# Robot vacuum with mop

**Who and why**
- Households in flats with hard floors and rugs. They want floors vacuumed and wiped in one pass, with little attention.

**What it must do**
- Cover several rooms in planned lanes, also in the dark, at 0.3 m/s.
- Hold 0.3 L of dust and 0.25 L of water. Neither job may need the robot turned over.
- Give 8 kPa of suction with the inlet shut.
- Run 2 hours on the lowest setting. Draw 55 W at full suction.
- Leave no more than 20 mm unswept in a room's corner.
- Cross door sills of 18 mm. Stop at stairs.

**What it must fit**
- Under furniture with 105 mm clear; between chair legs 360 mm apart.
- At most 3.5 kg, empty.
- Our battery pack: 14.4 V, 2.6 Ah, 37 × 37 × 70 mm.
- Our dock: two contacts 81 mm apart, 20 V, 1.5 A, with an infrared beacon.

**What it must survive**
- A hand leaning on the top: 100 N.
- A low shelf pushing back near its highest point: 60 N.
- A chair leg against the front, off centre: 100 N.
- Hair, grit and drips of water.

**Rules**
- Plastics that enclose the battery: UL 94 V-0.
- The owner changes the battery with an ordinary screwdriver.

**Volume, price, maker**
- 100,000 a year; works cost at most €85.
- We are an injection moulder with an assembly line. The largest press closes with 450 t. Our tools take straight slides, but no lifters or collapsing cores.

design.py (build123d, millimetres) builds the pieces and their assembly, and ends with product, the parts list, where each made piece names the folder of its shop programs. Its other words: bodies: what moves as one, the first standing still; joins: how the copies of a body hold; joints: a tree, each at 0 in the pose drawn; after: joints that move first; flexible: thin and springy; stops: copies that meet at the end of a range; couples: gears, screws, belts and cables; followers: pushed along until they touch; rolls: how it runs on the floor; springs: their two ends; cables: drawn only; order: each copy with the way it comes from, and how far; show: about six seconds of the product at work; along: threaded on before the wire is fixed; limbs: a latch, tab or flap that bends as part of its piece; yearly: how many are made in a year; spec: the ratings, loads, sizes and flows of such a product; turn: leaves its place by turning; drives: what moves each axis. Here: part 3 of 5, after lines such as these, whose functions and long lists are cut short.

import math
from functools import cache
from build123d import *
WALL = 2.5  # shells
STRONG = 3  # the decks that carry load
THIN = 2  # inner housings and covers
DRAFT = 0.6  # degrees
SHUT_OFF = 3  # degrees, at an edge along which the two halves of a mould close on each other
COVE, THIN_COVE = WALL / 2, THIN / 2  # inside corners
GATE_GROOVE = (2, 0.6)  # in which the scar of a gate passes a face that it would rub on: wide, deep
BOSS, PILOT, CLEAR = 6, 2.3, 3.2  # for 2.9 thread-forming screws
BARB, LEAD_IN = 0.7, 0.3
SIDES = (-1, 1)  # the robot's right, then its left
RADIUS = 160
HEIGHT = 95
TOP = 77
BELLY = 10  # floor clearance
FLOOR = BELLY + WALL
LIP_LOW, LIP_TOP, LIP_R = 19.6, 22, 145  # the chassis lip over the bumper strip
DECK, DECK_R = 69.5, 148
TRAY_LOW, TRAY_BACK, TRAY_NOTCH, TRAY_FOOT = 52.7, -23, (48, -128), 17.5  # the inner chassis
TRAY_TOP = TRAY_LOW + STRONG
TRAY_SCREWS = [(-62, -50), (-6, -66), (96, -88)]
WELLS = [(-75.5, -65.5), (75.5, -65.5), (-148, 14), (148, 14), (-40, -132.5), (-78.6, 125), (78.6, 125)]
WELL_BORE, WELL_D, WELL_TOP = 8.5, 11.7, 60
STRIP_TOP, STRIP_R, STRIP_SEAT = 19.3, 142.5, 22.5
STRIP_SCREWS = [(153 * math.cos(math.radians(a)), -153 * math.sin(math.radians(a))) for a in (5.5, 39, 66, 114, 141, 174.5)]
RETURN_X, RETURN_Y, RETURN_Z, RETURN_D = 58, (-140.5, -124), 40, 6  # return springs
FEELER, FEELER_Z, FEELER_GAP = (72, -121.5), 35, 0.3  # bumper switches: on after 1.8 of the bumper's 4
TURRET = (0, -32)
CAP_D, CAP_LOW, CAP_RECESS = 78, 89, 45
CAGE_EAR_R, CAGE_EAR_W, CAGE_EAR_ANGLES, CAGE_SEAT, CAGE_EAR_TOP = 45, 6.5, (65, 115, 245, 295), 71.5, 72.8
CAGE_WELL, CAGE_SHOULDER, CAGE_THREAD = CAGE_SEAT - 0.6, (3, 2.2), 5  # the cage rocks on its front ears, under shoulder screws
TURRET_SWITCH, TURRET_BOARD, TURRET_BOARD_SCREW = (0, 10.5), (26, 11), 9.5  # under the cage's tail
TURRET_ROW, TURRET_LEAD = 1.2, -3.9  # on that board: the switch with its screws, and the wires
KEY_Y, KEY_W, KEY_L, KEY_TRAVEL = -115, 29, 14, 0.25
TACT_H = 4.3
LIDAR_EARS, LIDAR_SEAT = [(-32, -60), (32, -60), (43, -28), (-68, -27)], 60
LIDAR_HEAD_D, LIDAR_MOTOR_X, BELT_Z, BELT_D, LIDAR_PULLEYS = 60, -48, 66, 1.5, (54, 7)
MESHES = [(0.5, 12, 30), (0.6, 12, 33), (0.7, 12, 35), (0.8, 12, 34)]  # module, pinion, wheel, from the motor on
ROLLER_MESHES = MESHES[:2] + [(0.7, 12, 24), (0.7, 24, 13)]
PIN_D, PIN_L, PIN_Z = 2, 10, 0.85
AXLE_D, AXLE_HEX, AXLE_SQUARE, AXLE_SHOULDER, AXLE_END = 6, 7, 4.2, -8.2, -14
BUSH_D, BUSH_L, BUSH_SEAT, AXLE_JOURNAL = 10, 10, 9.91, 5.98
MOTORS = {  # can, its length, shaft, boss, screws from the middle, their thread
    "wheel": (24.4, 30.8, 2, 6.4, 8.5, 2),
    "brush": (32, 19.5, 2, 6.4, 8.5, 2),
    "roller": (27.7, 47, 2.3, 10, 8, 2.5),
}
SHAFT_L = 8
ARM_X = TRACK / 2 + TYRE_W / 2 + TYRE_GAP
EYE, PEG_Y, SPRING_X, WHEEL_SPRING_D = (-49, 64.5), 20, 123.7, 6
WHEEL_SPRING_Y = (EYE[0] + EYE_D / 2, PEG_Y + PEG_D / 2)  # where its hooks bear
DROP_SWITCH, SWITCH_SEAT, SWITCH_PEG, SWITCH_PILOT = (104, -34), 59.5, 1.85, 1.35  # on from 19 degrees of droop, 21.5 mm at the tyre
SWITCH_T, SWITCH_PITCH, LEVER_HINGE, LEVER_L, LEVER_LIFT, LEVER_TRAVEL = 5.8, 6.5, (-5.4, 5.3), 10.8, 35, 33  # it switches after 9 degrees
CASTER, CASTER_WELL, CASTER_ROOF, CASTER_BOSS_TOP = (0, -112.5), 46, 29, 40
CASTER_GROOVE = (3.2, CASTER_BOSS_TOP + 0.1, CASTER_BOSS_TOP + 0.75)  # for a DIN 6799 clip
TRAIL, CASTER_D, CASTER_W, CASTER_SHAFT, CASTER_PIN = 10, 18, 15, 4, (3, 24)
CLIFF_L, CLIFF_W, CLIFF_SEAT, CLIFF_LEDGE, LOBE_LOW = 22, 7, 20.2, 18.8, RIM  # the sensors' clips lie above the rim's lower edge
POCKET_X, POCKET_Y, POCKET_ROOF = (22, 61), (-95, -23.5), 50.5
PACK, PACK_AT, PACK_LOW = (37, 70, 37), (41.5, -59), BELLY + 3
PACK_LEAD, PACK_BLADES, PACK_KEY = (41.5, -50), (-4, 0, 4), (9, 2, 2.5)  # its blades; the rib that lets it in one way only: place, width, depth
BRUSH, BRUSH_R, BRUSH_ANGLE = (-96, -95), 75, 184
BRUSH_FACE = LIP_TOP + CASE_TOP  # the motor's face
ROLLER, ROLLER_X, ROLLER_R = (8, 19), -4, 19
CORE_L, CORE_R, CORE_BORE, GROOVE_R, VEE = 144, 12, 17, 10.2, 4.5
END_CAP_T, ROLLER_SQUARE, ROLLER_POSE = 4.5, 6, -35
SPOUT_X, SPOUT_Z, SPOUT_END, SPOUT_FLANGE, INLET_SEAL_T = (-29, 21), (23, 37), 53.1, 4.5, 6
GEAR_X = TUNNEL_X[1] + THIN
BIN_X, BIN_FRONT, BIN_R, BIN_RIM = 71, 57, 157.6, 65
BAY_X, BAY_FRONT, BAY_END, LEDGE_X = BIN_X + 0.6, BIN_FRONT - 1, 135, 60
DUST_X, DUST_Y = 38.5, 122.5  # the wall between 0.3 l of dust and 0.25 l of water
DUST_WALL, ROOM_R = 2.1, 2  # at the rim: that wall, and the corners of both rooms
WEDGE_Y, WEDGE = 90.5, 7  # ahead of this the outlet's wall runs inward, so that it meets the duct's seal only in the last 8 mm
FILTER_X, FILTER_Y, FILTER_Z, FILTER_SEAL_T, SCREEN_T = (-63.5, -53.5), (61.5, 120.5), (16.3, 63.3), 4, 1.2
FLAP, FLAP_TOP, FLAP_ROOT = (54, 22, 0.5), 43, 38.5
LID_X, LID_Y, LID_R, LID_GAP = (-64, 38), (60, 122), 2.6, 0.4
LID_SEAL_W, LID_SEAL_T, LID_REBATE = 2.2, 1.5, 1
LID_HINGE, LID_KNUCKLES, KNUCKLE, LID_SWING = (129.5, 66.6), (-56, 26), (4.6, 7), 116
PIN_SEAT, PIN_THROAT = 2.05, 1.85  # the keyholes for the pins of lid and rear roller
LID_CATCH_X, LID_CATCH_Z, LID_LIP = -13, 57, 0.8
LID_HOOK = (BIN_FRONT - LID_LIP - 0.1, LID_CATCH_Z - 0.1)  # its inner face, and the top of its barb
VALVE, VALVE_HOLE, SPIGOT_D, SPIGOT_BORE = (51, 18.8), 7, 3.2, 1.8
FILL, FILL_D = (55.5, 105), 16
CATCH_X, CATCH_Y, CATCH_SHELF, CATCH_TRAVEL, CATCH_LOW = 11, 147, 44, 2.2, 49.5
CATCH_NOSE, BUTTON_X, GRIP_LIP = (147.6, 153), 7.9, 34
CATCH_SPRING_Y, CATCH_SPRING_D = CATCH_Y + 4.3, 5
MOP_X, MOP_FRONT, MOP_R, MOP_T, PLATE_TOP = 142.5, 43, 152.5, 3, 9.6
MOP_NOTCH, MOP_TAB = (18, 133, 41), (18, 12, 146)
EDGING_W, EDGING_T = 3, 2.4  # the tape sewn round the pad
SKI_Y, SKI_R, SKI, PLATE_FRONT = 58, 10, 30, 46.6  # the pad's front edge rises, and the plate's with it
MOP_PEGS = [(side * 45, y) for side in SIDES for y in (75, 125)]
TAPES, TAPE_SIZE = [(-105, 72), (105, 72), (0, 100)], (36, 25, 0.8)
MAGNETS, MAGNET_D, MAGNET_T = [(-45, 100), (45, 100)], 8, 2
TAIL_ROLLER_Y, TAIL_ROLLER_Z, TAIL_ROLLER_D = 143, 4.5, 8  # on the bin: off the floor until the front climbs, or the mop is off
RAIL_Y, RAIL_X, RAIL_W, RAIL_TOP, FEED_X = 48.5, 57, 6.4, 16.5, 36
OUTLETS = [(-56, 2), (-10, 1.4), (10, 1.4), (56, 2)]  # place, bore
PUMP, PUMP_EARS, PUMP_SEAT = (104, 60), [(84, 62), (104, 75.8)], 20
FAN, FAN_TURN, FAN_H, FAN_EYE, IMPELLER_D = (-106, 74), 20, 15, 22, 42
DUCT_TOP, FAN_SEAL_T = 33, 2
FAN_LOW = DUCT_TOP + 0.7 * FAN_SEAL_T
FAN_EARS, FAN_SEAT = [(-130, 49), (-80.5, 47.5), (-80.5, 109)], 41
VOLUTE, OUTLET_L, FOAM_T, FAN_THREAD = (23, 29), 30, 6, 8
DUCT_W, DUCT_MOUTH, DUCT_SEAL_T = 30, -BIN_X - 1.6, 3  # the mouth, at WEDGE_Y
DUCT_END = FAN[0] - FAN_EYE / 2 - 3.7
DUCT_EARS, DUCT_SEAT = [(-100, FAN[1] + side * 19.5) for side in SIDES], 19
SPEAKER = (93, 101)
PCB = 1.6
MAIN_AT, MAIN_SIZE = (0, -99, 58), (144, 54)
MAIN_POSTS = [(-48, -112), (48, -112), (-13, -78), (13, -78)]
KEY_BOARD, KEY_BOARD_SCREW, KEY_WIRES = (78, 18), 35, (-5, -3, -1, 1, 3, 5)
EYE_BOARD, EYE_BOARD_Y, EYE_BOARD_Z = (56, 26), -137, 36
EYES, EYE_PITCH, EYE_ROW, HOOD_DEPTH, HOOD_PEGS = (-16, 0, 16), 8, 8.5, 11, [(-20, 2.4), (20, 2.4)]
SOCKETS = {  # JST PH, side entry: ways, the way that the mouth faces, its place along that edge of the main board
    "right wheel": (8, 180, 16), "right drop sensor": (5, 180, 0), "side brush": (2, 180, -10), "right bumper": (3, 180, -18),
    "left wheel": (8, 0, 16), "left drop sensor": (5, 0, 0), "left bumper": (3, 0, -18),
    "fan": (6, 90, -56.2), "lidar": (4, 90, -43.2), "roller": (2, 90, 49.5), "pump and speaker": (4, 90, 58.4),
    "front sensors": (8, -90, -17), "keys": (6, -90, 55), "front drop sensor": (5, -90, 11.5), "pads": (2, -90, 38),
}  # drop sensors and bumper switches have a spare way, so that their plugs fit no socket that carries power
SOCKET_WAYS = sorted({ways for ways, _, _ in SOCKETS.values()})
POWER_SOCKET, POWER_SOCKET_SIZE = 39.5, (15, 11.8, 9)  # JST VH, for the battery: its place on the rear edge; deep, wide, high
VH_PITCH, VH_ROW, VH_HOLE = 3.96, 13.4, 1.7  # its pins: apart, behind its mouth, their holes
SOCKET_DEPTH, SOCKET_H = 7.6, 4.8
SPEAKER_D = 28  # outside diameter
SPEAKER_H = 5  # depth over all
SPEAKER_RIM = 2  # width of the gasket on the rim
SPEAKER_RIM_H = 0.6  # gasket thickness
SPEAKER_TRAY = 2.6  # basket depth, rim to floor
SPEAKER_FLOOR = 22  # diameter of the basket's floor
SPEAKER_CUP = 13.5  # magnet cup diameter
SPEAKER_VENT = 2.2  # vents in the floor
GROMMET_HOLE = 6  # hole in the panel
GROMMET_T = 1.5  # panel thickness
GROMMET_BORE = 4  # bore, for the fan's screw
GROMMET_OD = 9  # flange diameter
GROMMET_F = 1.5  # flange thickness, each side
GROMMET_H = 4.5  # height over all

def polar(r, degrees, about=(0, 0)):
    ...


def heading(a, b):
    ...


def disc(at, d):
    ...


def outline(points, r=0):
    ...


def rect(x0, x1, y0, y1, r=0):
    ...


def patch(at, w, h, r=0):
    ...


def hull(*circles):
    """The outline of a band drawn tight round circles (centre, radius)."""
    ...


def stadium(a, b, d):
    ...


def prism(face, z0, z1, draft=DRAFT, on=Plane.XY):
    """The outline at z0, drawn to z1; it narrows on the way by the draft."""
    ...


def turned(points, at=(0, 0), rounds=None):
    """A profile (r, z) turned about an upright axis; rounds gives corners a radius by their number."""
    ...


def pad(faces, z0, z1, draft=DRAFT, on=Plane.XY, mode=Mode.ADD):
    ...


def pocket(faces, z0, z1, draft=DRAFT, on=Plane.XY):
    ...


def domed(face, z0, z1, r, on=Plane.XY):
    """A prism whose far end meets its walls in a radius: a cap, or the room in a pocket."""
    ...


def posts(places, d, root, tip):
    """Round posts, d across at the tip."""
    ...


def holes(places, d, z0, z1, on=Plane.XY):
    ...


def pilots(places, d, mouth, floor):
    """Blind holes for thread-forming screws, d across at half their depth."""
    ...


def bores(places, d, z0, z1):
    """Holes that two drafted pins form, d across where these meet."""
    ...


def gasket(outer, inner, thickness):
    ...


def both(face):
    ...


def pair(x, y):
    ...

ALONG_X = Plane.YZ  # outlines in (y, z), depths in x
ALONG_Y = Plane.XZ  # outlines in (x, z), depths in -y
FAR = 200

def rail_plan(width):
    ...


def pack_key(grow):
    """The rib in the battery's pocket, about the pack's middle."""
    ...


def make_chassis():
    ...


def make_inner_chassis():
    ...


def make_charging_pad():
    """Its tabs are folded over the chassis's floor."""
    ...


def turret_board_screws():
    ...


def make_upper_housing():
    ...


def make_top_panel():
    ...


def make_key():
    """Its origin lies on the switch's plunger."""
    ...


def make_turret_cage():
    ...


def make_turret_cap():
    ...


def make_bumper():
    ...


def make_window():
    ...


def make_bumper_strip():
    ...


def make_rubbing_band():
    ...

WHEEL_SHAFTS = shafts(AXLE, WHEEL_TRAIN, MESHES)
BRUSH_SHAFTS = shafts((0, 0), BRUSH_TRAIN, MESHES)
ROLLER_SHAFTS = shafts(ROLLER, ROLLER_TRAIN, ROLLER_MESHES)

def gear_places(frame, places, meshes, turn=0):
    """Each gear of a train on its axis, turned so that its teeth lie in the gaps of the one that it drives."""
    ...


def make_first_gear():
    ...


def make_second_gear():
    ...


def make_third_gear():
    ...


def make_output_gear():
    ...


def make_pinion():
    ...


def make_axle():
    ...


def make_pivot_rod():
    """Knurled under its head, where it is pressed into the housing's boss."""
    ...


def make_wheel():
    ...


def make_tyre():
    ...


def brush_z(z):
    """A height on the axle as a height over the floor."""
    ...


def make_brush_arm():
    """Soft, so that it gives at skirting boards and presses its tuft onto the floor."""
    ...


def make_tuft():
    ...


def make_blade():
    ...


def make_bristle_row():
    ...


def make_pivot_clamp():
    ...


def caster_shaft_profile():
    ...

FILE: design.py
def make_caster_shaft():
    d, low, high = CASTER_GROOVE
    with BuildPart() as shaft:
        add(turned(caster_shaft_profile()))
        add(turned([(d / 2, low), (CASTER_SHAFT, low), (CASTER_SHAFT, high), (d / 2, high)]), mode=Mode.SUBTRACT)
    return shaft.part


# ================================================================ bin with water tank, and mop
def wedge_x(y, x=-BIN_X):
    """The slanted wall with the outlet, or a face that is parallel to it."""
    return x + (WEDGE_Y - y) * math.tan(math.radians(WEDGE))


def bin_outline(inset):
    x, front = BIN_X - inset, BIN_FRONT + inset
    return (disc((0, 0), 2 * (BIN_R - inset)) & outline([(wedge_x(front, -x), front), (x, front), (x, FAR), (-x, FAR), (-x, WEDGE_Y)])).face()


def bin_plan():
    face = bin_outline(0)
    return face.fillet_2d(3.5, face.vertices())


def bin_rooms():
    """Dust room and tank. Each has a deep floor, and a higher one over the ledges and under the filter."""
    inside, deep = bin_outline(WALL), LEDGE_X - 0.4 - WALL
    dust = inside & rect(-FAR, DUST_X, 0, DUST_Y)
    tank = inside - [rect(-FAR, DUST_X + DUST_WALL, 0, DUST_Y + DUST_WALL), rect(-CATCH_X - THIN, CATCH_X + THIN, CATCH_Y - THIN, FAR)]
    plans = [(dust, FLOOR + 0.1 + THIN), (dust & rect(FILTER_X[1] - 0.55, FAR, 0, FAR), BELLY + WALL), (tank, FLOOR + 0.1 + THIN), (tank & rect(-deep - 0.55, deep + 0.55, 0, FAR), BELLY + WALL)]
    return [domed(plan.face().fillet_2d(ROOM_R, plan.vertices()), BIN_RIM, floor, COVE) for plan, floor in plans]


def bin_inlet():
    return prism(rect(SPOUT_X[0] + 1, SPOUT_X[1] - 1, SPOUT_Z[0] + 0.5, SPOUT_Z[1] - 0.5, 2), -BIN_FRONT + 3, -BIN_FRONT - 4, 1, ALONG_Y)


def bin_outlet():
    return prism(rect(FAN[1] - 12, FAN[1] + 12, FLOOR + 4.5, DUCT_TOP - 3.5, 2), -BIN_X - 3, FILTER_X[0] - 0.8, 1, ALONG_X)


def bin_notches():
    """The way for the latch's button, and the finger grip under it, which reaches up behind a lip."""
    return (prism(rect(-BUTTON_X - 0.25, BUTTON_X + 0.25, BIN_R - 4, BIN_R + 2), CATCH_LOW - CATCH_TRAVEL, BIN_RIM, -SHUT_OFF),
            prism(rect(-CATCH_X, CATCH_X, CATCH_Y, BIN_R + 4, COVE), BELLY, GRIP_LIP),
            domed(rect(-CATCH_X + 0.3, CATCH_X - 0.3, CATCH_Y + 0.3, BIN_R - 3, COVE), GRIP_LIP - 1, CATCH_SHELF - THIN, THIN_COVE))


def pin_seats(axis, x, half, mouth):
    """Keyholes that a 2 mm pin snaps into, along x."""
    pocket([disc(axis, PIN_SEAT), rect(axis[0] - PIN_THROAT / 2, axis[0] + PIN_THROAT / 2, mouth, axis[1])], x - half, x + half, 0, ALONG_X)


def make_bin():
    ledge = FLOOR + 0.1
    with BuildPart() as tub:
        pad(bin_plan(), BIN_RIM, BELLY)
        pocket(both(rect(LEDGE_X - 0.4, FAR, 0, FAR)), BELLY, ledge, 0)  # rides on the chassis's ledges
        for side in SIDES:  # the shoulders lead in
            pocket(outline([(BIN_FRONT - 1, ledge), (BIN_FRONT + 2.6, ledge), (BIN_FRONT - 1, ledge + 2)]), side * (LEDGE_X - 0.4), side * FAR, 0, ALONG_X)
        pad(rect(LID_CATCH_X - 6, LID_CATCH_X + 6, BIN_FRONT - LID_LIP, BIN_FRONT + 1), BIN_RIM, LID_CATCH_Z)  # the lid's catch snaps under it
        with BuildPart(mode=Mode.PRIVATE) as room:
            add(bin_rooms())
            pocket([rect(x - 1.2, x + 1.2, *span) for x in (FILTER_X[0] - 1.3, FILTER_X[1] + SCREEN_T + 1.3) for span in ((BIN_FRONT, FILTER_Y[0] + 2.5), (FILTER_Y[1] - 2.5, DUST_Y + 1))], BELLY, BIN_RIM - 6)  # the filter's guides
        add(room.part, mode=Mode.SUBTRACT)
        add(domed(rect(-CATCH_X, CATCH_X, CATCH_Y, BIN_R - THIN, COVE), BIN_RIM, CATCH_SHELF, THIN_COVE), mode=Mode.SUBTRACT)
        pocket(patch((CATCH_X, CATCH_SPRING_Y), 2 * GATE_GROOVE[1], 4), BIN_RIM, CATCH_SHELF + THIN)  # for the latch's gate scar
        pad(disc((0, CATCH_SPRING_Y), 3.6), CATCH_SHELF, CATCH_SHELF + 3)
        pad([disc(p, 3.7) for p in MOP_PEGS], BELLY, BELLY - 3, 3)
        half = TAIL_ROLLER_D / 2
        pad(both(rect(half + 0.3, half + 3.3, TAIL_ROLLER_Y - 3.9, TAIL_ROLLER_Y + 3.9)), BELLY, 1.6)  # cheeks of the rear roller
        pin_seats((TAIL_ROLLER_Y, TAIL_ROLLER_Z), 0, half + 2.2, 0)
        posts(MAGNETS, MAGNET_D + 3.5, BELLY + 1, BELLY + MAGNET_T + 1.8)
        holes(MAGNETS, MAGNET_D + 0.15, BELLY, BELLY + MAGNET_T)
        add([bin_inlet(), bin_outlet(), *bin_notches()], mode=Mode.SUBTRACT)
        holes([VALVE], VALVE_HOLE, -BIN_FRONT, -BIN_FRONT - 4, ALONG_Y)
    return tub.part


def make_tank_cover():
    with BuildPart() as cover:
        pad(bin_plan(), BIN_RIM, BIN_RIM + THIN, 0)
        pad([rect(BIN_X - WALL - 1.5, BIN_X - WALL - 0.1, BIN_FRONT + 8, DUST_Y), rect(DUST_X + 6, BIN_X - 7, BIN_FRONT + WALL + 0.1, BIN_FRONT + WALL + 1.5),
             rect(-BIN_X + 8, DUST_X, DUST_Y + 2.25, DUST_Y + 3.7), rect(DUST_X + 2.25, DUST_X + 3.7, BIN_FRONT + 8, DUST_Y)], BIN_RIM, BIN_RIM - 1.5, 0)  # tongues that locate it for welding
        (y, z), (d, width), seat = LID_HINGE, KNUCKLE, BIN_RIM + THIN
        pocket([lid_plan(0), disc(FILL, FILL_D), rect(-5.3, 5.3, CATCH_NOSE[0] - 0.3, CATCH_NOSE[1] + 0.3)], BIN_RIM, seat, 0)
        pocket(lid_plan(LID_SEAL_W + 1.1), seat, seat - LID_REBATE, 0)
        for x in LID_KNUCKLES:  # a well for each knuckle, between two cheeks
            pad(patch((x, y), width + 4.4, d + 3.6, 1), BIN_RIM, z - d / 2 - 1.8)
            pad([patch((x + side * (width / 2 + 1.9), y), 3.2, 5) for side in SIDES], seat, z + 2)
            pocket(patch((x, y), width + 0.6, d + 0.8), seat, z - d / 2 - 0.3)
            pin_seats(LID_HINGE, x, 6.1, DECK)
    return cover.part


def lid_plan(grow):
    return rect(LID_X[0] - grow, LID_X[1] + grow, LID_Y[0] - grow, LID_Y[1] + grow, LID_R + grow)


def hook_front():
    """The front of the lid's hook in (y, z), from the lid's top down to the finger's foot."""
    face, low = LID_HOOK
    return [(face - 1.2, BIN_RIM + 2 * THIN), (face - 1.35, low - 2), (face - 3, low - 4.2)]


def hook_taper():
    return prism(rect(LID_CATCH_X - 8, LID_CATCH_X + 8, LID_HOOK[0] - 6, LID_Y[0]), BIN_RIM + 2 * THIN, LID_HOOK[1] - 6, SHUT_OFF)


def barb_window():
    """The slot in the lid through which the top of the hook's barb is moulded."""
    (face, low), top = LID_HOOK, BIN_RIM + 2 * THIN
    return prism(rect(LID_CATCH_X - 4.05, LID_CATCH_X + 4.05, face - 1, face + BARB + 0.15), low, top, -SHUT_OFF) & prism(rect(-FAR, FAR, face - 0.14, FAR), top, low)


def make_bin_lid():
    (_, x1), (y0, y1), seat, top = LID_X, LID_Y, BIN_RIM + THIN, BIN_RIM + 2 * THIN
    (d, width), (face, low) = KNUCKLE, LID_HOOK
    hook = outline([(face, top), *hook_front(), (face - 3, low - 5), (face - 1.8, low - 5), (face - 0.16, low - 2.6)])
    barb = outline([(face - 0.5, top), (face, top), (face, low), (face + BARB + 0.1, low), (face + BARB + 0.1, low - 0.5), (face - 0.5, low - 3)])
    with BuildPart() as lid:
        pad((lid_plan(LID_SEAL_W + 2) & rect(-FAR, FAR, BIN_FRONT, FAR)).face(), seat, top, 0)
        pocket(outline([(BIN_FRONT, top - 1), (BIN_FRONT + 2, top), (BIN_FRONT, top)]), -FAR, FAR, 0, ALONG_X)
        pad(lid_plan(-LID_GAP), seat, BIN_RIM, 0)
        pocket(rect(FILTER_X[1], x1 - THIN, y0 + THIN, y1 - THIN, 1), BIN_RIM, seat, 0)
        for x in LID_KNUCKLES:
            pad([rect(y1, LID_HINGE[0], seat, LID_HINGE[1] + d / 2), disc(LID_HINGE, d)], x - width / 2, x + width / 2, 0, ALONG_X)
            holes([LID_HINGE], 2.15, x - width / 2, x + width / 2, ALONG_X)
        pad(rect(LID_CATCH_X - 8, LID_CATCH_X + 8, face - 0.5, y0), seat, top, 0)
        add(prism(hook, -FAR, FAR, 0, ALONG_X) & hook_taper())  # a finger under its foot pulls it off with 8 N
        pad(barb, LID_CATCH_X - 4, LID_CATCH_X + 4, 0, ALONG_X)
        add(barb_window(), mode=Mode.SUBTRACT)
    return lid.part


def make_lid_seal():
    """Squeezed by a third between the lid and the cover's rebate."""
    return gasket(lid_plan(LID_SEAL_W + 0.1), lid_plan(0.1), LID_SEAL_T)


def make_inlet_flap():
    """Stuck on along its top; the air lifts it, and it falls shut when the fan stops."""
    with BuildPart() as flap:
        pad(rect(-FLAP[0] / 2, FLAP[0] / 2, 0, FLAP[1], 1.5), 0, FLAP[2], 0)
    return flap.part


def make_filter_seal():
    """A band round the filter, in (y, z), squeezed by a third against the bin's walls, floor and lid."""
    (y0, y1), low, top = FILTER_Y, FILTER_Z[0] - 2.5, FILTER_Z[1] + 2.5
    return gasket(outline([(y0 - 2.3, low), (y1 + 2.3, low), (y1 + 2.8, top), (y0 - 2.8, top)], ROOM_R), rect(*FILTER_Y, *FILTER_Z), FILTER_SEAL_T)


def make_bin_latch():
    top, y, (nose, back) = BIN_RIM, CATCH_Y, CATCH_NOSE
    with BuildPart() as latch:
        pad(rect(-CATCH_X + 0.45, CATCH_X - 0.45, y + 0.4, BIN_R - THIN - 0.4, 1), CATCH_LOW, top)
        pad(rect(-BUTTON_X, BUTTON_X, BIN_R - 4, RADIUS - 0.3, 1), CATCH_LOW, CATCH_LOW + WALL)  # a ledge for the thumb
        catch = outline([(nose, top), (back, top), (back - 0.05, DECK + 1.5), (back - 0.8, DECK + 1.5), (nose + 0.05, DECK - 0.3)])  # a ramp of 22 degrees
        pad(catch, -5, 5, 0, ALONG_X)
        pocket(rect(-CATCH_X + 2.2, CATCH_X - 2.2, y + 1.55, y + 7.05), CATCH_LOW, top - THIN)
    return latch.part


def make_fill_plug():
    r = FILL_D / 2
    with BuildPart() as plug:
        add(turned([(0, 1.8), (r + 2.5, 1.8), (r + 2.5, 0), (r + 0.35, 0), (r + 0.35, -THIN), (r + 0.8, -THIN - 0.3), (r + 0.8, -THIN - 0.8), (r - 0.6, -4.5), (r - 2, -4.5), (r - 2.2, 0), (0, 0)]))
        pad(patch((r + 4, 0), 9, 7, 2), 0, 1.8, 0)
        holes([(0, 0)], 0.6, 0, 1.8)
    return plug.part


def make_tank_valve():
    r, bore = VALVE_HOLE / 2 + 0.35, SPIGOT_D / 2 - 0.3
    with BuildPart() as valve:
        add(turned([(bore + 0.8, -1), (r + 1, -1), (r + 1, 0), (r, 0), (r, WALL + 0.1), (r + 0.4, WALL + 0.1), (r + 0.4, WALL + 0.6), (r - 1, 4.5), (bore, 4.5), (bore, 0.5)]))
    return valve.part


def mop_plan(grow):
    x, r, (inner, deep, outer) = MOP_X + grow, MOP_R + grow, MOP_NOTCH
    shoulder, mouth = (x, MOP_FRONT + 25), (outer, math.sqrt(r * r - outer * outer))
    flank = [(shoulder, polar(r + 1, 50), mouth)]
    edges = [Edge.make_line((0, MOP_FRONT - grow), (x, MOP_FRONT - grow)), Edge.make_line((x, MOP_FRONT - grow), shoulder), Edge.make_three_point_arc(*flank[0])]
    edges += [Edge.make_line(mouth, (inner, deep + grow)), Edge.make_line((inner, deep + grow), (0, deep + grow))]
    half = Face(Wire(edges + [Edge.make_line(edges[-1] @ 1, edges[0] @ 0)]))
    whole = (half + (-half.mirror(Plane.YZ) if half.mirror(Plane.YZ).normal_at().Z * half.normal_at().Z < 0 else half.mirror(Plane.YZ))).face()
    return whole.fillet_2d(8 + grow, whole.vertices())


def ski(z):
    """All that lies over a face which is level at z, and rises toward the front."""
    centre, r = (SKI_Y, MOP_T + SKI_R), MOP_T + SKI_R - z
    knee = polar(r, -90 - SKI, centre)
    corners = [knee, polar(30, 180 - SKI, knee), (0, TOP), (FAR, TOP), (FAR, z), (SKI_Y, z)]
    edges = [Edge.make_line(a, b) for a, b in zip(corners, corners[1:])] + [Edge.make_three_point_arc(*[polar(r, -90 - SKI * k, centre) for k in (0, 0.5, 1)])]
    return prism(Face(Wire(edges)), -FAR, FAR, 0, ALONG_X)


def ski_allowance():
    return math.radians(SKI) * (SKI_R + MOP_T / 2)


def mop_pad_blank():
    with BuildPart() as cloth:
        pad(mop_plan(-EDGING_W), 0, MOP_T, 0)
    return cloth.part


def on_ski(blank):
    """Flat cloth with its front turned up."""
    bend = Axis((0, SKI_Y, MOP_T + SKI_R), (-1, 0, 0))
    with BuildPart(mode=Mode.PRIVATE) as cloth:
        add(blank & prism(rect(-FAR, FAR, SKI_Y, FAR), 0, MOP_T, 0))
        add([Solid.revolve(end, SKI, bend) for end in cloth.faces().group_by(Axis.Y)[0]])
        add((blank & prism(rect(-FAR, FAR, 0, SKI_Y - ski_allowance()), 0, MOP_T, 0)).moved(Pos(0, ski_allowance())).rotate(bend, SKI))
    return cloth.part


def make_mop_pad():
    with BuildPart() as cloth:
        add(on_ski(mop_pad_blank()))
    return cloth.part


def make_pad_edging():
    with BuildPart() as edging:
        add(on_ski(prism(mop_plan(0), MOP_T - EDGING_T, MOP_T, 0) - mop_pad_blank()))
    return edging.part


def make_mop_plate():
    low, y, half, (root, tip, reach) = MOP_T + 0.1, TAIL_ROLLER_Y, TAIL_ROLLER_D / 2, MOP_TAB
    with BuildPart() as plate:
        pad(mop_plan(0.3), low, PLATE_TOP)
        pad(outline([*pair(root, MOP_NOTCH[1] - 1), *reversed(pair(tip, reach))], 1.5), low, low + WALL)  # the tab that it is pulled off by
        add(ski(low) & prism(rect(-FAR, FAR, PLATE_FRONT, FAR), 0, TOP), mode=Mode.INTERSECT)
        with BuildPart(mode=Mode.PRIVATE) as room:
            pad(mop_plan(0.3 - THIN), PLATE_TOP, low + WALL)
            pocket([rect(x - 0.8, x + 0.8, 0, FAR) for x in (-128, -108, -88, -68, -45, -22, 22, 45, 68, 88, 108, 128)] + [rect(-FAR, FAR, v - 0.8, v + 0.8) for v in (75, 91, 108, 125)], low, PLATE_TOP)
            pocket([disc(p, 8) for p in MOP_PEGS] + [disc(p, MAGNET_D + 3.5) for p in MAGNETS], low, PLATE_TOP)
            pocket([patch(p, TAPE_SIZE[0] + 3, TAPE_SIZE[1] + 3, 2) for p in TAPES], low, low + WALL + TAPE_SIZE[2], 0)
            add(ski(low + WALL - 0.2), mode=Mode.INTERSECT)
        add(room.part, mode=Mode.SUBTRACT)
        pad([disc(p, 7.6) for p in MOP_PEGS] + [disc(p, MAGNET_D + 3) for p in MAGNETS], PLATE_TOP, BELLY, 0)
        pocket(rect(-half - 3.8, half + 3.8, y - half - 0.8, FAR, 1), low, PLATE_TOP, 0)  # passes over the rear roller
        pocket([patch(p, *TAPE_SIZE[:2], 2) for p in TAPES], low, MOP_T + 2 * TAPE_SIZE[2], 0)
        pilots(MOP_PEGS, 4, BELLY, low + WALL)
        holes(MAGNETS, MAGNET_D + 0.15, BELLY, BELLY - MAGNET_T)
        holes(MAGNETS, MAGNET_D - 1.5, BELLY - MAGNET_T, low + WALL)
        holes([(x, RAIL_Y) for x, _ in OUTLETS], 3, low, PLATE_TOP)
    return plate.part


def make_tail_roller():
    half = TAIL_ROLLER_D / 2
    with BuildPart() as roller:
        add(turned([(0, -half), (half - 1.2, -half), (half - 0.2, -half / 2), (half, 0), (half - 0.2, half / 2), (half - 1.2, half), (0, half)]))
        bores([(0, 0)], 2.15, -half, half)
    return roller.part


def make_water_rail():
    """A channel that is welded over the outlets in the chassis's floor, with two spigots for the pump's hoses and one for the tank."""
    x, z = VALVE
    with BuildPart() as rail:
        pad(rail_plan(RAIL_W), FLOOR, RAIL_TOP)
        pad(disc((x, RAIL_Y), 5.4), RAIL_TOP, z + 3)
        posts([(FEED_X, RAIL_Y), (x, RAIL_Y)], SPIGOT_D, RAIL_TOP, z + 9)
        pad(disc(VALVE, SPIGOT_D), -BIN_FRONT - 6, -RAIL_Y, -DRAFT, ALONG_Y)
        pocket(rail_plan(RAIL_W / 2), FLOOR, RAIL_TOP - 1.6, 0)
        bores([(FEED_X, RAIL_Y)], SPIGOT_BORE - 0.2, FLOOR, z + 9)
        pocket(disc((x, RAIL_Y), SPIGOT_BORE + 0.1), z + 9, z - 1.1)
        pocket(disc(VALVE, SPIGOT_BORE), -BIN_FRONT - 6, -RAIL_Y, on=ALONG_Y)
    return rail.part


# ================================================================ air path behind the bin
def duct_bore():
    return domed(rect(FAN[1] - DUCT_W / 2 + 2.2, FAN[1] + DUCT_W / 2 - 2.2, FLOOR + THIN, DUCT_TOP - THIN, 2), DUCT_MOUTH + 5, FAN[0] - FAN_EYE / 2 - 1.5, THIN_COVE, ALONG_X)


def make_fan_duct():
    sides = FAN[1] - DUCT_W / 2, FAN[1] + DUCT_W / 2
    with BuildPart() as duct:
        for end in (FLOOR, DUCT_TOP):
            pad(rect(DUCT_END, DUCT_MOUTH + 5, *sides), DUCT_SEAT, end)
        pocket(outline([(wedge_x(y, DUCT_MOUTH), y) for y in (0, FAR)] + [(0, FAR), (0, 0)]), FLOOR, DUCT_TOP, 0)
        pad([stadium(p, (p[0], FAN[1]), 7) for p in DUCT_EARS], DUCT_SEAT, DUCT_SEAT + WALL)
        pad(disc(FAN, FAN_EYE + 2.4), DUCT_TOP, DUCT_TOP + 0.9, 0)  # centres the fan's seal
        add(duct_bore(), mode=Mode.SUBTRACT)
        pocket(disc(FAN, FAN_EYE), DUCT_TOP + 2, DUCT_TOP - 4, 1)
        holes(DUCT_EARS, CLEAR, DUCT_SEAT, DUCT_SEAT + WALL)
    return duct.part


def make_duct_seal():
    w, h = DUCT_W + 1, DUCT_TOP - FLOOR
    return gasket(patch((0, 0), w, h, 1), patch((0, 0), w - 6.4, h - 6.4, 1), DUCT_SEAL_T)


def make_fan_seal():
    return gasket(disc((0, 0), FAN_EYE + 7.8), disc((0, 0), FAN_EYE + 2.6), FAN_SEAL_T)


def make_exhaust_foam():
    with BuildPart() as foam:
        pad(patch((0, 0), 16, FAN_H + 2, 1), 0, FOAM_T, 0)
    return foam.part


# ================================================================ boards, bare
def board(size, screws, d):
    with BuildPart() as plate:
        pad(patch((0, 0), *size, 1), 0, PCB, 0)
        if screws:
            holes(screws, d, 0, PCB)
    return plate.part


MAIN_HOLES = [(x - MAIN_AT[0], y - MAIN_AT[1]) for x, y in MAIN_POSTS]


def make_main_board():
    with BuildPart() as main:
        add(board(MAIN_SIZE, MAIN_HOLES, CLEAR))
        holes([(POWER_SOCKET + k * VH_PITCH, MAIN_SIZE[1] / 2 - VH_ROW) for k in (-1, 0, 1)], VH_HOLE, 0, PCB)
    return main.part


def make_key_board():
    return board(KEY_BOARD, pair(KEY_BOARD_SCREW, 0), 2.7)


def make_turret_board():
    return board(TURRET_BOARD, pair(TURRET_BOARD_SCREW, TURRET_ROW), 2.7)


def make_sensor_board():
    return board(EYE_BOARD, HOOD_PEGS, 2.2)


def make_sensor_hood():
    """On the sensor board: a tube for each emitter and each receiver, and a fin between the two dock receivers."""
    half, low, top = EYES[-1] + EYE_PITCH + 0.6, EYE_ROW - 4.1, EYE_ROW + 4.1
    with BuildPart() as hood:
        pad([rect(-half, half, low, top, 1), rect(-0.7, 0.7, -5, low + 0.5)], 0, HOOD_DEPTH)
        pad([rect(x - 2, x + 2, y - 2, low + 0.5) for x, y in HOOD_PEGS], 0, THIN, 0)
        pocket([patch((x + side * EYE_PITCH / 2, EYE_ROW), EYE_PITCH - 1.3, top - low - 2.1, 0.5) for x in EYES for side in SIDES], 0, HOOD_DEPTH, -DRAFT)
        pad([disc(p, 2) for p in HOOD_PEGS], 0, -PCB, 0)  # locate it while its glue sets
    return hood.part


# ================================================================ bought parts
def rod(d, z0, z1):
    with BuildPart() as part:
        pad(disc((0, 0), d), z0, z1, 0)
    return part.part


def sleeve(bore, d, length):
    with BuildPart() as part:
        pad(disc((0, 0), d), 0, length, 0)
        holes([(0, 0)], bore, 0, length)
    return part.part


def sintered_bush(bore, d, length):
    with BuildPart() as bush:
        add(sleeve(bore, d, length))
        chamfer(bush.edges().filter_by(GeomType.CIRCLE), LEAD_IN)
    return bush.part


def screw(d, length, head, high, point):
    with BuildPart() as part:
        add(turned([(0, -length), (point, -length), (d / 2, -length + (0.8 * d if point < d / 4 else 0.12 * d)), (d / 2, 0), (head / 2, 0), (head / 2, high / 2), (head / 3, high), (0, high)]))
        pocket([patch((0, 0), d, d / 4), patch((0, 0), d / 4, d)], high, high / 3, 0)
    return part.part


def tapping_screw(d, length):
    return screw(d, length, *{2.9: (5.5, 2.4, 0.3), 2.2: (4.2, 1.83, 0.2), 1.7: (3.2, 1.41, 0.15)}[d])


def pan_screw(d, length):
    return screw(d, length, 2 * d, {2: 1.6, 2.5: 2.1}[d], 0.38 * d)


def make_fan_screw():
    """Its shoulder seats on the post, so that the grommet stays soft."""
    with BuildPart() as part:
        add(screw(2.9, GROMMET_H + FAN_THREAD, 8, 1.8, 0.3))
        pad(disc((0, 0), GROMMET_BORE), 0, -GROMMET_H, 0)
    return part.part


def make_turret_screw():
    """Its shoulder seats on the deck, and leaves the cage free to rock."""
    d, length = CAGE_SHOULDER
    with BuildPart() as part:
        add(screw(2.2, length + CAGE_THREAD, 5.5, 1.3, 0.2))
        pad(disc((0, 0), d), 0, -length, 0)
    return part.part


def dowel(d, length):
    with BuildPart() as pin:
        pad(disc((0, 0), d), 0, length, 0)
        chamfer(pin.edges().filter_by(GeomType.CIRCLE), d / 10)
    return pin.part


def make_e_clip():
    with BuildPart() as clip:
        pad(disc((0, 0), 7), 0, 0.6, 0)
        pocket([disc((0, 0), 3.2), outline([(0, -1.2), (4, -1.9), (4, 1.9), (0, 1.2)])], 0, 0.6, 0)
    return clip.part


def make_motor(kind):
    d, length, shaft, boss, spread, thread = MOTORS[kind]
    with BuildPart() as can:
        add(turned([(0, 1.8), (boss / 2, 1.8), (boss / 2, 0), (d / 2, 0), (d / 2, 4 - length), (d / 2 - 0.5, 4 - length), (d / 2 - 0.5, -length), (0, -length)], rounds={3: 0.9}))
        if kind == "wheel":  # Hall board of the encoder, and its socket
            pad(disc((0, 0), d - 2), -length, -length - 1, 0)
            pad(patch((8.6, 0), 3.6, 8), -length - 1, -length - 3.2, 0)
        else:
            pad([patch(p, 0.4, 2.8) for p in pair(d / 3, 0)], -length, -length - 2.5, 0)
        holes([(0, 0)], shaft + 0.04, -length - 1 if kind == "wheel" else -3, 2)
        holes(pair(spread, 0), thread, -3.6, 0)
    return can.part


def make_rotor(kind):
    _, length, shaft, *_ = MOTORS[kind]
    with BuildPart() as rotor:
        pad(disc((0, 0), shaft), -length - 2 if kind == "wheel" else -2.9, SHAFT_L, 0)
        if kind == "wheel":  # magnet disc of the encoder
            pad(disc((0, 0), 12), -length - 1.3, -length - 3.3, 0)
    return rotor.part


def make_switch():
    with BuildPart() as case:
        pad(rect(-6.4, 6.4, -1.5, 5), 0, SWITCH_T, 0)
        chamfer(case.edges().filter_by(Axis.Z), 0.4)
        pad([rect(x - 0.25, x + 0.25, -5, -1.5) for x in (-5.08, 0, 5.08)], 2.3, 3.5, 0)
        holes(pair(SWITCH_PITCH / 2, 0), 2, 0, SWITCH_T)
        holes([LEVER_HINGE], 1.3, 1.2, 4.6)
    return case.part


def make_switch_lever():
    with BuildPart() as lever:
        pad([disc((0, 0), 1.2), rect(0, LEVER_L, -0.15, 0.15)], 1.3, 4.5, 0)
    return lever.part


def make_tact_switch():
    with BuildPart() as body:
        pad(patch((0, 0), 6, 6), 0, 3.5, 0)
        pad([patch((x, y), 1.6, 0.7) for x in (-3.7, 3.7) for y in (-2.25, 2.25)], 0, 0.3, 0)
        holes([(0, 0)], 3.7, 2.2, 3.5)
    return body.part

def make_socket(ways):
    """A side-entry socket with its plug in; the mouth lies on x = 0 and faces +x."""
    with BuildPart() as socket:
        pad(rect(-SOCKET_DEPTH, 0, -ways - 0.95, ways + 0.95), 0, SOCKET_H, 0)
        pad(rect(0, 2, -ways - 0.9, ways + 0.9), 0.3, SOCKET_H - 0.3, 0)
        pocket(rect(-4, 0, -ways + 0.9, ways - 0.9), SOCKET_H, SOCKET_H - 0.6, 0)  # the key
    return socket.part


def make_power_socket():
    """With its plug in and latched; it lies like the others."""
    deep, wide, high = POWER_SOCKET_SIZE
    with BuildPart() as socket:
        pad(rect(-deep, 2, -wide / 2, wide / 2), 0, high - 1.5, 0)
        pad(rect(-deep + 3, -1, -2.5, 2.5), high - 1.5, high, 0)  # the latch
    return socket.part


def make_drop_sensor():
    with BuildPart() as sensor:
        pad(stadium(*pair((CLIFF_L - CLIFF_W) / 2, 0), CLIFF_W), 0, 9, 0)
        pad(stadium(*pair((CLIFF_L - CLIFF_W) / 2, 0), CLIFF_W - 2.4), 0, -0.8, 0)
        pad([disc(p, 3.6) for p in pair(4.5, 0)], -0.8, -1.8, 20)  # emitter and receiver
        end, under = CLIFF_L / 2 - 1.3, CLIFF_LEDGE - CLIFF_SEAT - 0.05
        pocket(both(rect(end - 1.7, CLIFF_L, -1.3, 1.3)), -1, 6, 0)
        clip = outline([(end - 0.8, 6), (end - 0.8, under - 1.5), (end, under - 1.5), (end + 0.8, under - 0.4), (end + 0.8, under), (end, under), (end, 6)])
        pad(both(clip), -0.9, 0.9, 0, ALONG_Y)
    return sensor.part


def make_battery():
    w, length, h = PACK
    with BuildPart() as pack:
        pad([disc((x, z), 18.5) for x in (-9.25, 9.25) for z in (9.25, h - 9.25)], -length / 2, length / 2, 0, ALONG_Y)
        pad(patch((0, h / 2), w - 2, h - 2, 8), -length / 2, length / 2, 0, ALONG_Y)  # shrink sleeve
        lead = (PACK_LEAD[0] - PACK_AT[0], PACK_LEAD[1] - PACK_AT[1])
        pad(patch(lead, 15, 11), h - 6, h, 0)  # its socket: plus, thermistor, minus
        pocket([patch((lead[0] + x, lead[1]), 0.8, 8) for x in PACK_BLADES], h, h - 5, 0)
        pocket(pack_key(0.8), 0, h, 0)
    return pack.part


def make_battery_contacts():
    with BuildPart() as block:
        pad(patch((0, 0), 14, 10, 1), POCKET_ROOF, TRAY_TOP, 0)
        pad(patch((0, 0), 19, 15, 1), TRAY_LOW - 1.2, TRAY_LOW, 0)
        pad([patch((x, 0), 0.8, 5) for x in PACK_BLADES], POCKET_ROOF, PACK_LOW + PACK[2] - 4.5, 0)  # blades, which the pack's socket grips from both sides
    return block.part


def make_speaker_basket():
    a, b, g = SPEAKER_D / 2 - SPEAKER_RIM - 0.8, SPEAKER_FLOOR / 2, -SPEAKER_RIM_H
    with BuildPart() as basket:
        with BuildSketch(Plane.XZ):  # 0.5 mm sheet, pressed to a tray with a flat rim
            with BuildLine():
                Polyline((0, -SPEAKER_TRAY), (b, -SPEAKER_TRAY), (a, g), (SPEAKER_D / 2, g), (SPEAKER_D / 2, g - 0.5), (a + 0.5, g - 0.5), (b + 0.4, -SPEAKER_TRAY - 0.5), (0, -SPEAKER_TRAY - 0.5), close=True)
            make_face()
        revolve(axis=Axis.Z)
        with PolarLocations((SPEAKER_CUP + SPEAKER_FLOOR) / 4, 6):
            Cylinder(SPEAKER_VENT / 2, 100, mode=Mode.SUBTRACT)
        with Locations((0, 0, -SPEAKER_H)):
            Cylinder(SPEAKER_CUP / 2, SPEAKER_H - SPEAKER_TRAY, align=(Align.CENTER, Align.CENTER, Align.MIN))  # the magnet in its cup
        fillet(basket.edges().group_by(Axis.Z)[0], 0.5)
    return basket.part


def make_speaker_cone():
    a, g, c = SPEAKER_D / 2 - SPEAKER_RIM, -SPEAKER_RIM_H, SPEAKER_CUP * 0.36
    roll, low = 0.07 * SPEAKER_D, -SPEAKER_TRAY + 0.6
    with BuildPart() as cone:
        with BuildSketch(Plane.XZ):  # rim, roll, cone and dome: one curve drawn twice, 0.25 mm apart
            with BuildLine():
                for up in (0, 0.25):
                    Line((a - 0.02, g + up), (a - 0.8, g + up))
                    ThreePointArc((a - 0.8, g + up), (a - 0.8 - roll / 2, g + up + 0.1 * roll), (a - 0.8 - roll, g + up))
                    Line((a - 0.8 - roll, g + up), (c, low + up))
                    ThreePointArc((c, low + up), (c / 2, low + up + 0.19 * c), (0, low + up + 0.25 * c))
                Line((a - 0.02, g), (a - 0.02, g + 0.25))
                Line((0, low + 0.25 * c), (0, low + 0.25 * c + 0.25))
            make_face()
        revolve(axis=Axis.Z)
    return cone.part


def make_speaker_gasket():
    with BuildPart() as gasket:
        Cylinder(SPEAKER_D / 2, SPEAKER_RIM_H, align=(Align.CENTER, Align.CENTER, Align.MAX))
        Cylinder(SPEAKER_D / 2 - SPEAKER_RIM, SPEAKER_RIM_H, align=(Align.CENTER, Align.CENTER, Align.MAX), mode=Mode.SUBTRACT)
    return gasket.part


def make_speaker_terminals():
    wide = (SPEAKER_FLOOR - SPEAKER_CUP) / 2 - 0.6
    with BuildPart() as terminals:
        with Locations((0, -(SPEAKER_FLOOR + SPEAKER_CUP) / 4, -SPEAKER_TRAY - 0.5)):
            Box(SPEAKER_CUP * 0.38, wide, 0.6, align=(Align.CENTER, Align.CENTER, Align.MAX))
        with Locations((-SPEAKER_CUP * 0.1, -(SPEAKER_FLOOR + SPEAKER_CUP) / 4, -SPEAKER_TRAY - 1.1), (SPEAKER_CUP * 0.1, -(SPEAKER_FLOOR + SPEAKER_CUP) / 4, -SPEAKER_TRAY - 1.1)):
            Cylinder(min(wide, SPEAKER_CUP * 0.2) * 0.4, 0.2, align=(Align.CENTER, Align.CENTER, Align.MAX))  # solder
    return terminals.part


def make_pump():
    x, y = PUMP
    with BuildPart() as pump:
        pad(patch(PUMP, 26, 24, 5), PUMP_SEAT - 6, PUMP_SEAT + 14, 0)
        pad(disc((y, PUMP_SEAT + 4), 16), x + 13, x + 32, 0, ALONG_X)  # its motor
        pad([stadium(p, PUMP, 7) for p in PUMP_EARS], PUMP_SEAT, PUMP_SEAT + THIN, 0)
        pad([disc((x + u, y - 8), 3) for u in (-6, 6)], PUMP_SEAT + 14, PUMP_SEAT + 20, 0)
        holes(PUMP_EARS, CLEAR, PUMP_SEAT, PUMP_SEAT + THIN)
    return pump.part


def volute_plan(grow):
    """The spiral, which opens anticlockwise to an outlet toward +y."""
    (first, last), tongue = VOLUTE, 55
    spiral = [polar(first + (last - first) * k / 8 + grow, tongue + (360 - tongue) * k / 8) for k in range(9)]
    reach = OUTLET_L + (0 if grow else 1)
    corners = [spiral[-1], (last + grow, reach), (last - 13 - grow, reach), (last - 13 - grow, spiral[0][1] - 1.5), spiral[0]]
    arcs = [Edge.make_three_point_arc(*spiral[k:k + 3]) for k in range(0, 8, 2)]
    return Face(Wire(arcs + [Edge.make_line(a, b) for a, b in zip(corners, corners[1:])]))


def make_fan_casing():
    ears = [(x - FAN[0], y - FAN[1]) for x, y in FAN_EARS]
    ear = FAN_SEAT + GROMMET_F - FAN_LOW
    with BuildPart() as casing:
        pad(volute_plan(1.5).rotate(Axis.Z, FAN_TURN), 0, FAN_H, 0)
        fillet([e for e in casing.edges().filter_by(GeomType.CIRCLE).group_by(Axis.Z)[-1]], 1.2)
        pad([stadium(p, polar(24, heading((0, 0), p) - 8), 11) for p in ears], ear, ear + GROMMET_T, 0)
        pocket(volute_plan(0).rotate(Axis.Z, FAN_TURN), 1.5, FAN_H - 1.5, 0)
        pad(disc((0, 0), 42), FAN_H, FAN_H + 3, 0)
        holes([(0, 0)], FAN_EYE + 2.6, 0, 1.5)
        holes([(0, 0)], 3.1, FAN_H - 2, FAN_H + 3)
        holes(ears, GROMMET_HOLE, ear, ear + GROMMET_T)
    return casing.part


def make_fan_motor():
    with BuildPart() as motor:
        pad(disc((0, 0), 39), FAN_H + 3, FAN_H + 13, 0)
        pad(outline([polar(19, 120 * k + a) for k in range(3) for a in (-20, 20)], 2), FAN_H + 13, FAN_H + 14.5, 0)
        pad([disc((0, 0), 9), patch((10, 0), 5, 10)], FAN_H + 14.5, FAN_H + 17, 0)  # rear bearing, and the driver's socket
        holes([(0, 0)], 3.04, FAN_H + 3, FAN_H + 12)
    return motor.part


def make_impeller():
    r = IMPELLER_D / 2
    vane = Face(Wire([Edge.make_three_point_arc(polar(9, 0), polar(15, -32), polar(r, -52)), Edge.make_line(polar(r, -52), polar(r, -48)),
                      Edge.make_three_point_arc(polar(r, -48), polar(15, -27), polar(9, 6)), Edge.make_line(polar(9, 6), polar(9, 0))]))
    with BuildPart() as impeller:
        add(turned([(0, 7), (3, 7), (6, 11), (r + 0.2, 11), (r + 0.2, 12.5), (1.5, 12.5), (1.5, FAN_H + 11.9), (0, FAN_H + 11.9)]))
        add(turned([(FAN_EYE / 2, 2.2), (FAN_EYE / 2 + 1, 2.2), (r + 0.2, 4.5), (r + 0.2, 5.5), (FAN_EYE / 2, 4)]))
        pad([vane.rotate(Axis.Z, 40 * k) for k in range(9)], 4, 11.5, 0)
    return impeller.part


def make_grommet():
    with BuildPart() as grommet:
        with Locations((0, 0, GROMMET_F / 2), (0, 0, -GROMMET_T - GROMMET_F / 2)):
            Cylinder(GROMMET_OD / 2, GROMMET_F)
        fillet(grommet.edges(), 0.4 * GROMMET_F)
        with Locations((0, 0, -GROMMET_T / 2)):
            Cylinder(GROMMET_HOLE / 2, GROMMET_T)  # the groove that the panel sits in
        with Locations((0, 0, GROMMET_F)):
            Cylinder(GROMMET_BORE / 2, GROMMET_H, align=(Align.CENTER, Align.CENTER, Align.MAX), mode=Mode.SUBTRACT)
        rims = grommet.edges().filter_by(GeomType.CIRCLE).filter_by(lambda e: abs(e.radius - GROMMET_BORE / 2) < 0.01).sort_by(Axis.Z)
        fillet(rims, 0.2 * GROMMET_F)
    return grommet.part


def make_filter():
    (x0, x1), (y0, y1), (low, top) = FILTER_X, FILTER_Y, FILTER_Z
    pleats = [(x0 + 1.5 + 6 * (k % 2), y0 + 2 + (y1 - y0 - 4) * k / 24) for k in range(25)]
    with BuildPart() as cartridge:
        pad(rect(x0, x1, y0, y1), low, top, 0)
        pocket(rect(y0 + 2.5, y1 - 2.5, low + 2.5, top - 2.5), x0, x1, 0, ALONG_X)
        pad(outline(pleats + [(x + 1.2, y) for x, y in reversed(pleats)]), low + 1, top - 1, 0)
    return cartridge.part


def make_filter_screen():
    (y0, y1), (low, top), x = FILTER_Y, FILTER_Z, FILTER_X[1]
    with BuildPart() as screen:
        pad(rect(y0, y1, low, top), x, x + SCREEN_T, 0, ALONG_X)
        pocket([rect(a, b, low + 2.5, top - 2.5) for a, b in ((y0 + 2.5, (y0 + y1) / 2 - 1), ((y0 + y1) / 2 + 1, y1 - 2.5))], x, x + SCREEN_T - 0.3, 0, ALONG_X)
    return screen.part


def make_tape():
    with BuildPart() as tape:
        pad(patch((0, 0), TAPE_SIZE[0] - 0.6, TAPE_SIZE[1] - 0.6, 2), 0, TAPE_SIZE[2], 0)
    return tape.part


def make_lidar_base():
    ears = [(x - TURRET[0], y - TURRET[1]) for x, y in LIDAR_EARS]
    with BuildPart() as base:
        pad(hull(((0, 0), 35), ((LIDAR_MOTOR_X, 0), 14)), LIDAR_SEAT - 4, LIDAR_SEAT + 3, 0)
        pad([stadium(p, (0.7 * p[0], 0.7 * p[1]), 8) for p in ears], LIDAR_SEAT, LIDAR_SEAT + STRONG, 0)
        pad(disc((0, 0), 24.9), LIDAR_SEAT + 3, DECK + 1, 0)  # carries the head's bearing
        holes([(0, 0)], 16, LIDAR_SEAT + 4, DECK + 1)
        holes([(LIDAR_MOTOR_X, 0)], 6.1, LIDAR_SEAT - 4, LIDAR_SEAT + 3)
        holes(ears, CLEAR, LIDAR_SEAT, LIDAR_SEAT + STRONG)
    return base.part


def belt_groove(d):
    """The profile of a pulley's rim, from below upward."""
    floor = (d - BELT_D) / 2
    return [(floor + 1.5, BELT_Z - 1.9), (floor + 1.5, BELT_Z - 1.2), (floor, BELT_Z - 0.75), (floor, BELT_Z + 0.75), (floor + 1.5, BELT_Z + 1.2), (floor + 1.5, BELT_Z + 1.9)]


def make_lidar_head():
    r, top = LIDAR_HEAD_D / 2, HEIGHT - 4
    with BuildPart() as head:
        add(turned([(0, DECK + 1.1), (12.5, DECK + 1.1), (12.5, BELT_Z - 1.9), *belt_groove(LIDAR_PULLEYS[0]), (r, DECK), (r, top), (0, top)], rounds={10: 1.5}))
        for x, d in ((-12, 7), (-1.5, 9.5)):  # laser and receiver
            holes([(x, 83)], d, r - 6, r + 1, ALONG_Y)
    return head.part


def make_lidar_motor():
    with BuildPart() as can:
        pad(disc((0, 0), 24.4), LIDAR_SEAT - 4, LIDAR_SEAT - 16.3, 0)
        pad(disc((0, 0), 6), LIDAR_SEAT - 4, LIDAR_SEAT - 2.8, 0)
        holes([(0, 0)], 2.04, LIDAR_SEAT - 8, LIDAR_SEAT)
    return can.part


def make_lidar_pulley():
    with BuildPart() as pulley:
        add(turned([(0, LIDAR_SEAT - 7.9), (1, LIDAR_SEAT - 7.9), (1, BELT_Z - 1.9), *belt_groove(LIDAR_PULLEYS[1]), (0, BELT_Z + 1.9)]))
    return pulley.part


def make_lidar_belt():
    run = lambda grow: hull(((0, 0), LIDAR_PULLEYS[0] / 2 + grow), ((LIDAR_MOTOR_X, 0), LIDAR_PULLEYS[1] / 2 + grow))
    with BuildPart() as belt:
        pad(run(BELT_D / 2), BELT_Z - BELT_D / 2, BELT_Z + BELT_D / 2, 0)
        pocket(run(-BELT_D / 2), BELT_Z - 1, BELT_Z + 1, 0)
        fillet(belt.edges().filter_by(Plane.XY), BELT_D / 2 - 0.1)
    return belt.part


# ================================================================ where the pieces lie
X, Y, UP, DOWN = [1, 0, 0], [0, 1, 0], [0, 0, 1], [0, 0, -1]
HANDS = {-1: "right", 1: "left"}


def facing(origin, z, x=None):
    return Plane(origin, x_dir=x or ((0, z[0], 0) if z[0] else (1, 0, 0)), z_dir=z).location


def above(places, z, frame=Location()):
    """Places for screws and pins that are put in from above."""
    return [frame * Pos(*p, z) for p in places]


def below(places, z, frame=Location()):
    return [frame * Location((*p, z), (180, 0, 0)) for p in places]


def handed(points, side):
    return [(side * u, v) for u, v in points]


def motor_place(frame, places, side=1):
    return frame * Location((*places[-1], 0), (0, 0, heading(places[-1], places[-2]) + 90 * side))


def lever_place(switch):
    return switch * Location((*LEVER_HINGE, 0), (0, 0, LEVER_LIFT))


def socket_mouth(name):
    """Where a socket's mouth lies on the main board."""
    _, way, along = SOCKETS[name]
    return (math.copysign(MAIN_SIZE[0] / 2, 90 - way), along) if way % 180 == 0 else (along, math.copysign(MAIN_SIZE[1] / 2, way))


def socket_places(ways):
    return [Pos(*MAIN_AT) * Location((*socket_mouth(name), PCB), (0, 0, row[1])) for name, row in SOCKETS.items() if row[0] == ways]


def socket_copy(name):
    ways = SOCKETS[name][0]
    return f"Socket {ways}-way-{[n for n, row in SOCKETS.items() if row[0] == ways].index(name) + 1}"


ARMS = {side: facing((side * ARM_X, 0, 0), (side, 0, 0)) for side in SIDES}
BRUSH_CASE = facing((*BRUSH, BRUSH_FACE), (0, 0, -1))
ROLLER_CASE = facing((GEAR_X, 0, 0), (1, 0, 0))
TRAINS = {  # the frame of the gear case, and its axes from the output to the motor
    "right wheel": (ARMS[-1], handed(WHEEL_SHAFTS, -1)), "left wheel": (ARMS[1], WHEEL_SHAFTS),
    "side brush": (BRUSH_CASE, BRUSH_SHAFTS), "roller": (ROLLER_CASE, ROLLER_SHAFTS),
}
GEARS = [gear_places(*TRAINS["right wheel"], MESHES), gear_places(*TRAINS["left wheel"], MESHES),
         gear_places(*TRAINS["side brush"], MESHES, -BRUSH_ANGLE), gear_places(*TRAINS["roller"], ROLLER_MESHES, ROLLER_POSE)]
BRUSH_AXLE = Location((*BRUSH, brush_z(0)), (0, 0, BRUSH_ANGLE))
BRUSH_HUB = Location((*BRUSH, 0), (0, 0, BRUSH_ANGLE))
ROLLER_AT = Location((ROLLER_X, *ROLLER), (ROLLER_POSE, 0, 0))
ROLLER_ENDS = {side: ROLLER_AT * facing((side * CORE_L / 2, 0, 0), (side, 0, 0)) for side in SIDES}
SPEAKER_AT = Location((*SPEAKER, FLOOR), (0, 180, 0))
FAN_AT = Pos(*FAN, FAN_LOW)
SENSOR_BOARD_AT = facing((0, EYE_BOARD_Y, EYE_BOARD_Z + EYE_BOARD[1] / 2), (0, -1, 0))
SWITCHES = [facing((side * x, y, z + SWITCH_T / 2), (0, 0, -side), (side, 0, 0)) * Pos(0, 0, -SWITCH_T / 2)  # each lever's tip lies outward
            for (x, y), z in ((FEELER, FEELER_Z), (DROP_SWITCH, SWITCH_SEAT - SWITCH_T)) for side in SIDES]
CASTER_AXIS = (CASTER[1] - TRAIL, CASTER_D / 2)
FLAP_AT = Location((sum(SPOUT_X) / 2, BIN_FRONT + WALL + (BIN_RIM - FLAP_TOP) * math.tan(math.radians(DRAFT)), FLAP_TOP), (DRAFT - 90, 0, 0))
DUCT_WAY = [*polar(1, WEDGE), 0]
TURRET_BOARD_Z = CAGE_SEAT - TACT_H - PCB
TACTS = above(pair(KEY_W / 2, KEY_Y), DECK) + above([TURRET_SWITCH], CAGE_SEAT - TACT_H)
SPRING_LENGTHS = {"wheel": WHEEL_SPRING_Y[1] - WHEEL_SPRING_Y[0], "return": RETURN_Y[1] - RETURN_Y[0], "latch": BIN_RIM - THIN - CATCH_SHELF}
WIRES = {"wheel": 0.7, "return": 0.4, "latch": 0.45}


def coil(d, kind):
    return sleeve(d - 2 * WIRES[kind], d, SPRING_LENGTHS[kind])


def make_wheel_spring():
    return coil(WHEEL_SPRING_D, "wheel")


def make_return_spring():
    return coil(RETURN_D, "return")


def make_latch_spring():
    return coil(CATCH_SPRING_D, "latch")


if __name__ == "__main__":
    screw_29, screw_17, fan_screw = tapping_screw(2.9, 9.5), tapping_screw(1.7, 10), make_fan_screw()
    screw_22, screw_22_short, screw_22_long = (tapping_screw(2.2, length) for length in (9.5, 6.5, 19))
    screw_m2, screw_m25 = pan_screw(2, 5), pan_screw(2.5, 6)
    first, second, third, output, motor_pinion = make_first_gear(), make_second_gear(), make_third_gear(), make_output_gear(), make_pinion()
    gear_pin, pivot_rod, bush, axle = dowel(PIN_D, PIN_L), make_pivot_rod(), sintered_bush(AXLE_D, BUSH_D, BUSH_L), make_axle()
    wheel_motor, wheel_rotor, wheel, tyre, wheel_spring = make_motor("wheel"), make_rotor("wheel"), make_wheel(), make_tyre(), make_wheel_spring()
    switch, lever, tact, plunger, key = make_switch(), make_switch_lever(), make_tact_switch(), rod(3.5, 2.7, TACT_H), make_key()
    charging_pad, drop_sensor, return_spring, tuft, tape = make_charging_pad(), make_drop_sensor(), make_return_spring(), make_tuft(), make_tape()
    blade, bristles, clamp, grommet = make_blade(), make_bristle_row(), make_pivot_clamp(), make_grommet()
    magnet, turret_screw, brush_arm = rod(MAGNET_D, 0, MAGNET_T), make_turret_screw(), make_brush_arm()
    roller_pin, roller_bush, hinge_pin = dowel(3, 12), sintered_bush(3.04, 6, 4), dowel(2, 12)
    sockets = {ways: make_socket(ways) for ways in SOCKET_WAYS}
    assembly = Compound(children=[
        Location() * make_chassis(),  # Chassis-1
        Location() * make_inner_chassis(),  # Inner chassis-1
        *[p * screw_29 for p in above(TRAY_SCREWS, LIP_TOP + THIN)],  # Inner chassis screw
        Location() * make_upper_housing(),  # Upper housing-1
        Location() * make_top_panel(),  # Top panel-1
        *[p * screw_29 for p in below(WELLS, WELL_TOP - THIN)],  # Body screw
        Pos(*TURRET) * make_turret_cage(),  # Turret cage-1
        Pos(*TURRET, CAP_LOW) * make_turret_cap(),  # Turret cap-1
        *[p * turret_screw for p in above([polar(CAGE_EAR_R, a, TURRET) for a in CAGE_EAR_ANGLES], CAGE_WELL + CAGE_SHOULDER[1])],  # Turret screw
        Pos(0, TURRET_SWITCH[1] - TURRET_ROW, TURRET_BOARD_Z) * make_turret_board(),  # Turret board-1
        *[p * screw_22_short for p in below(turret_board_screws(), TURRET_BOARD_Z)],  # Turret board screw
        *[Location((side * KEY_W / 2, KEY_Y, DECK + TACT_H), (0, 0, 90 - 90 * side)) * key for side in SIDES],  # Key
        Pos(0, KEY_Y, DECK - PCB) * make_key_board(),  # Key board-1
        *[p * tact for p in TACTS],  # Key switch
        *[p * plunger for p in TACTS],  # Key plunger
        *[p * screw_22_short for p in below(pair(KEY_BOARD_SCREW, KEY_Y), DECK - PCB)],  # Key board screw

        Location() * make_bumper(),  # Bumper-1
        Location() * make_window(),  # Window-1
        Location() * make_bumper_strip(),  # Bumper strip-1
        Location() * make_rubbing_band(),  # Rubbing band-1
        *[p * screw_22 for p in below(STRIP_SCREWS, STRIP_SEAT)],  # Strip screw
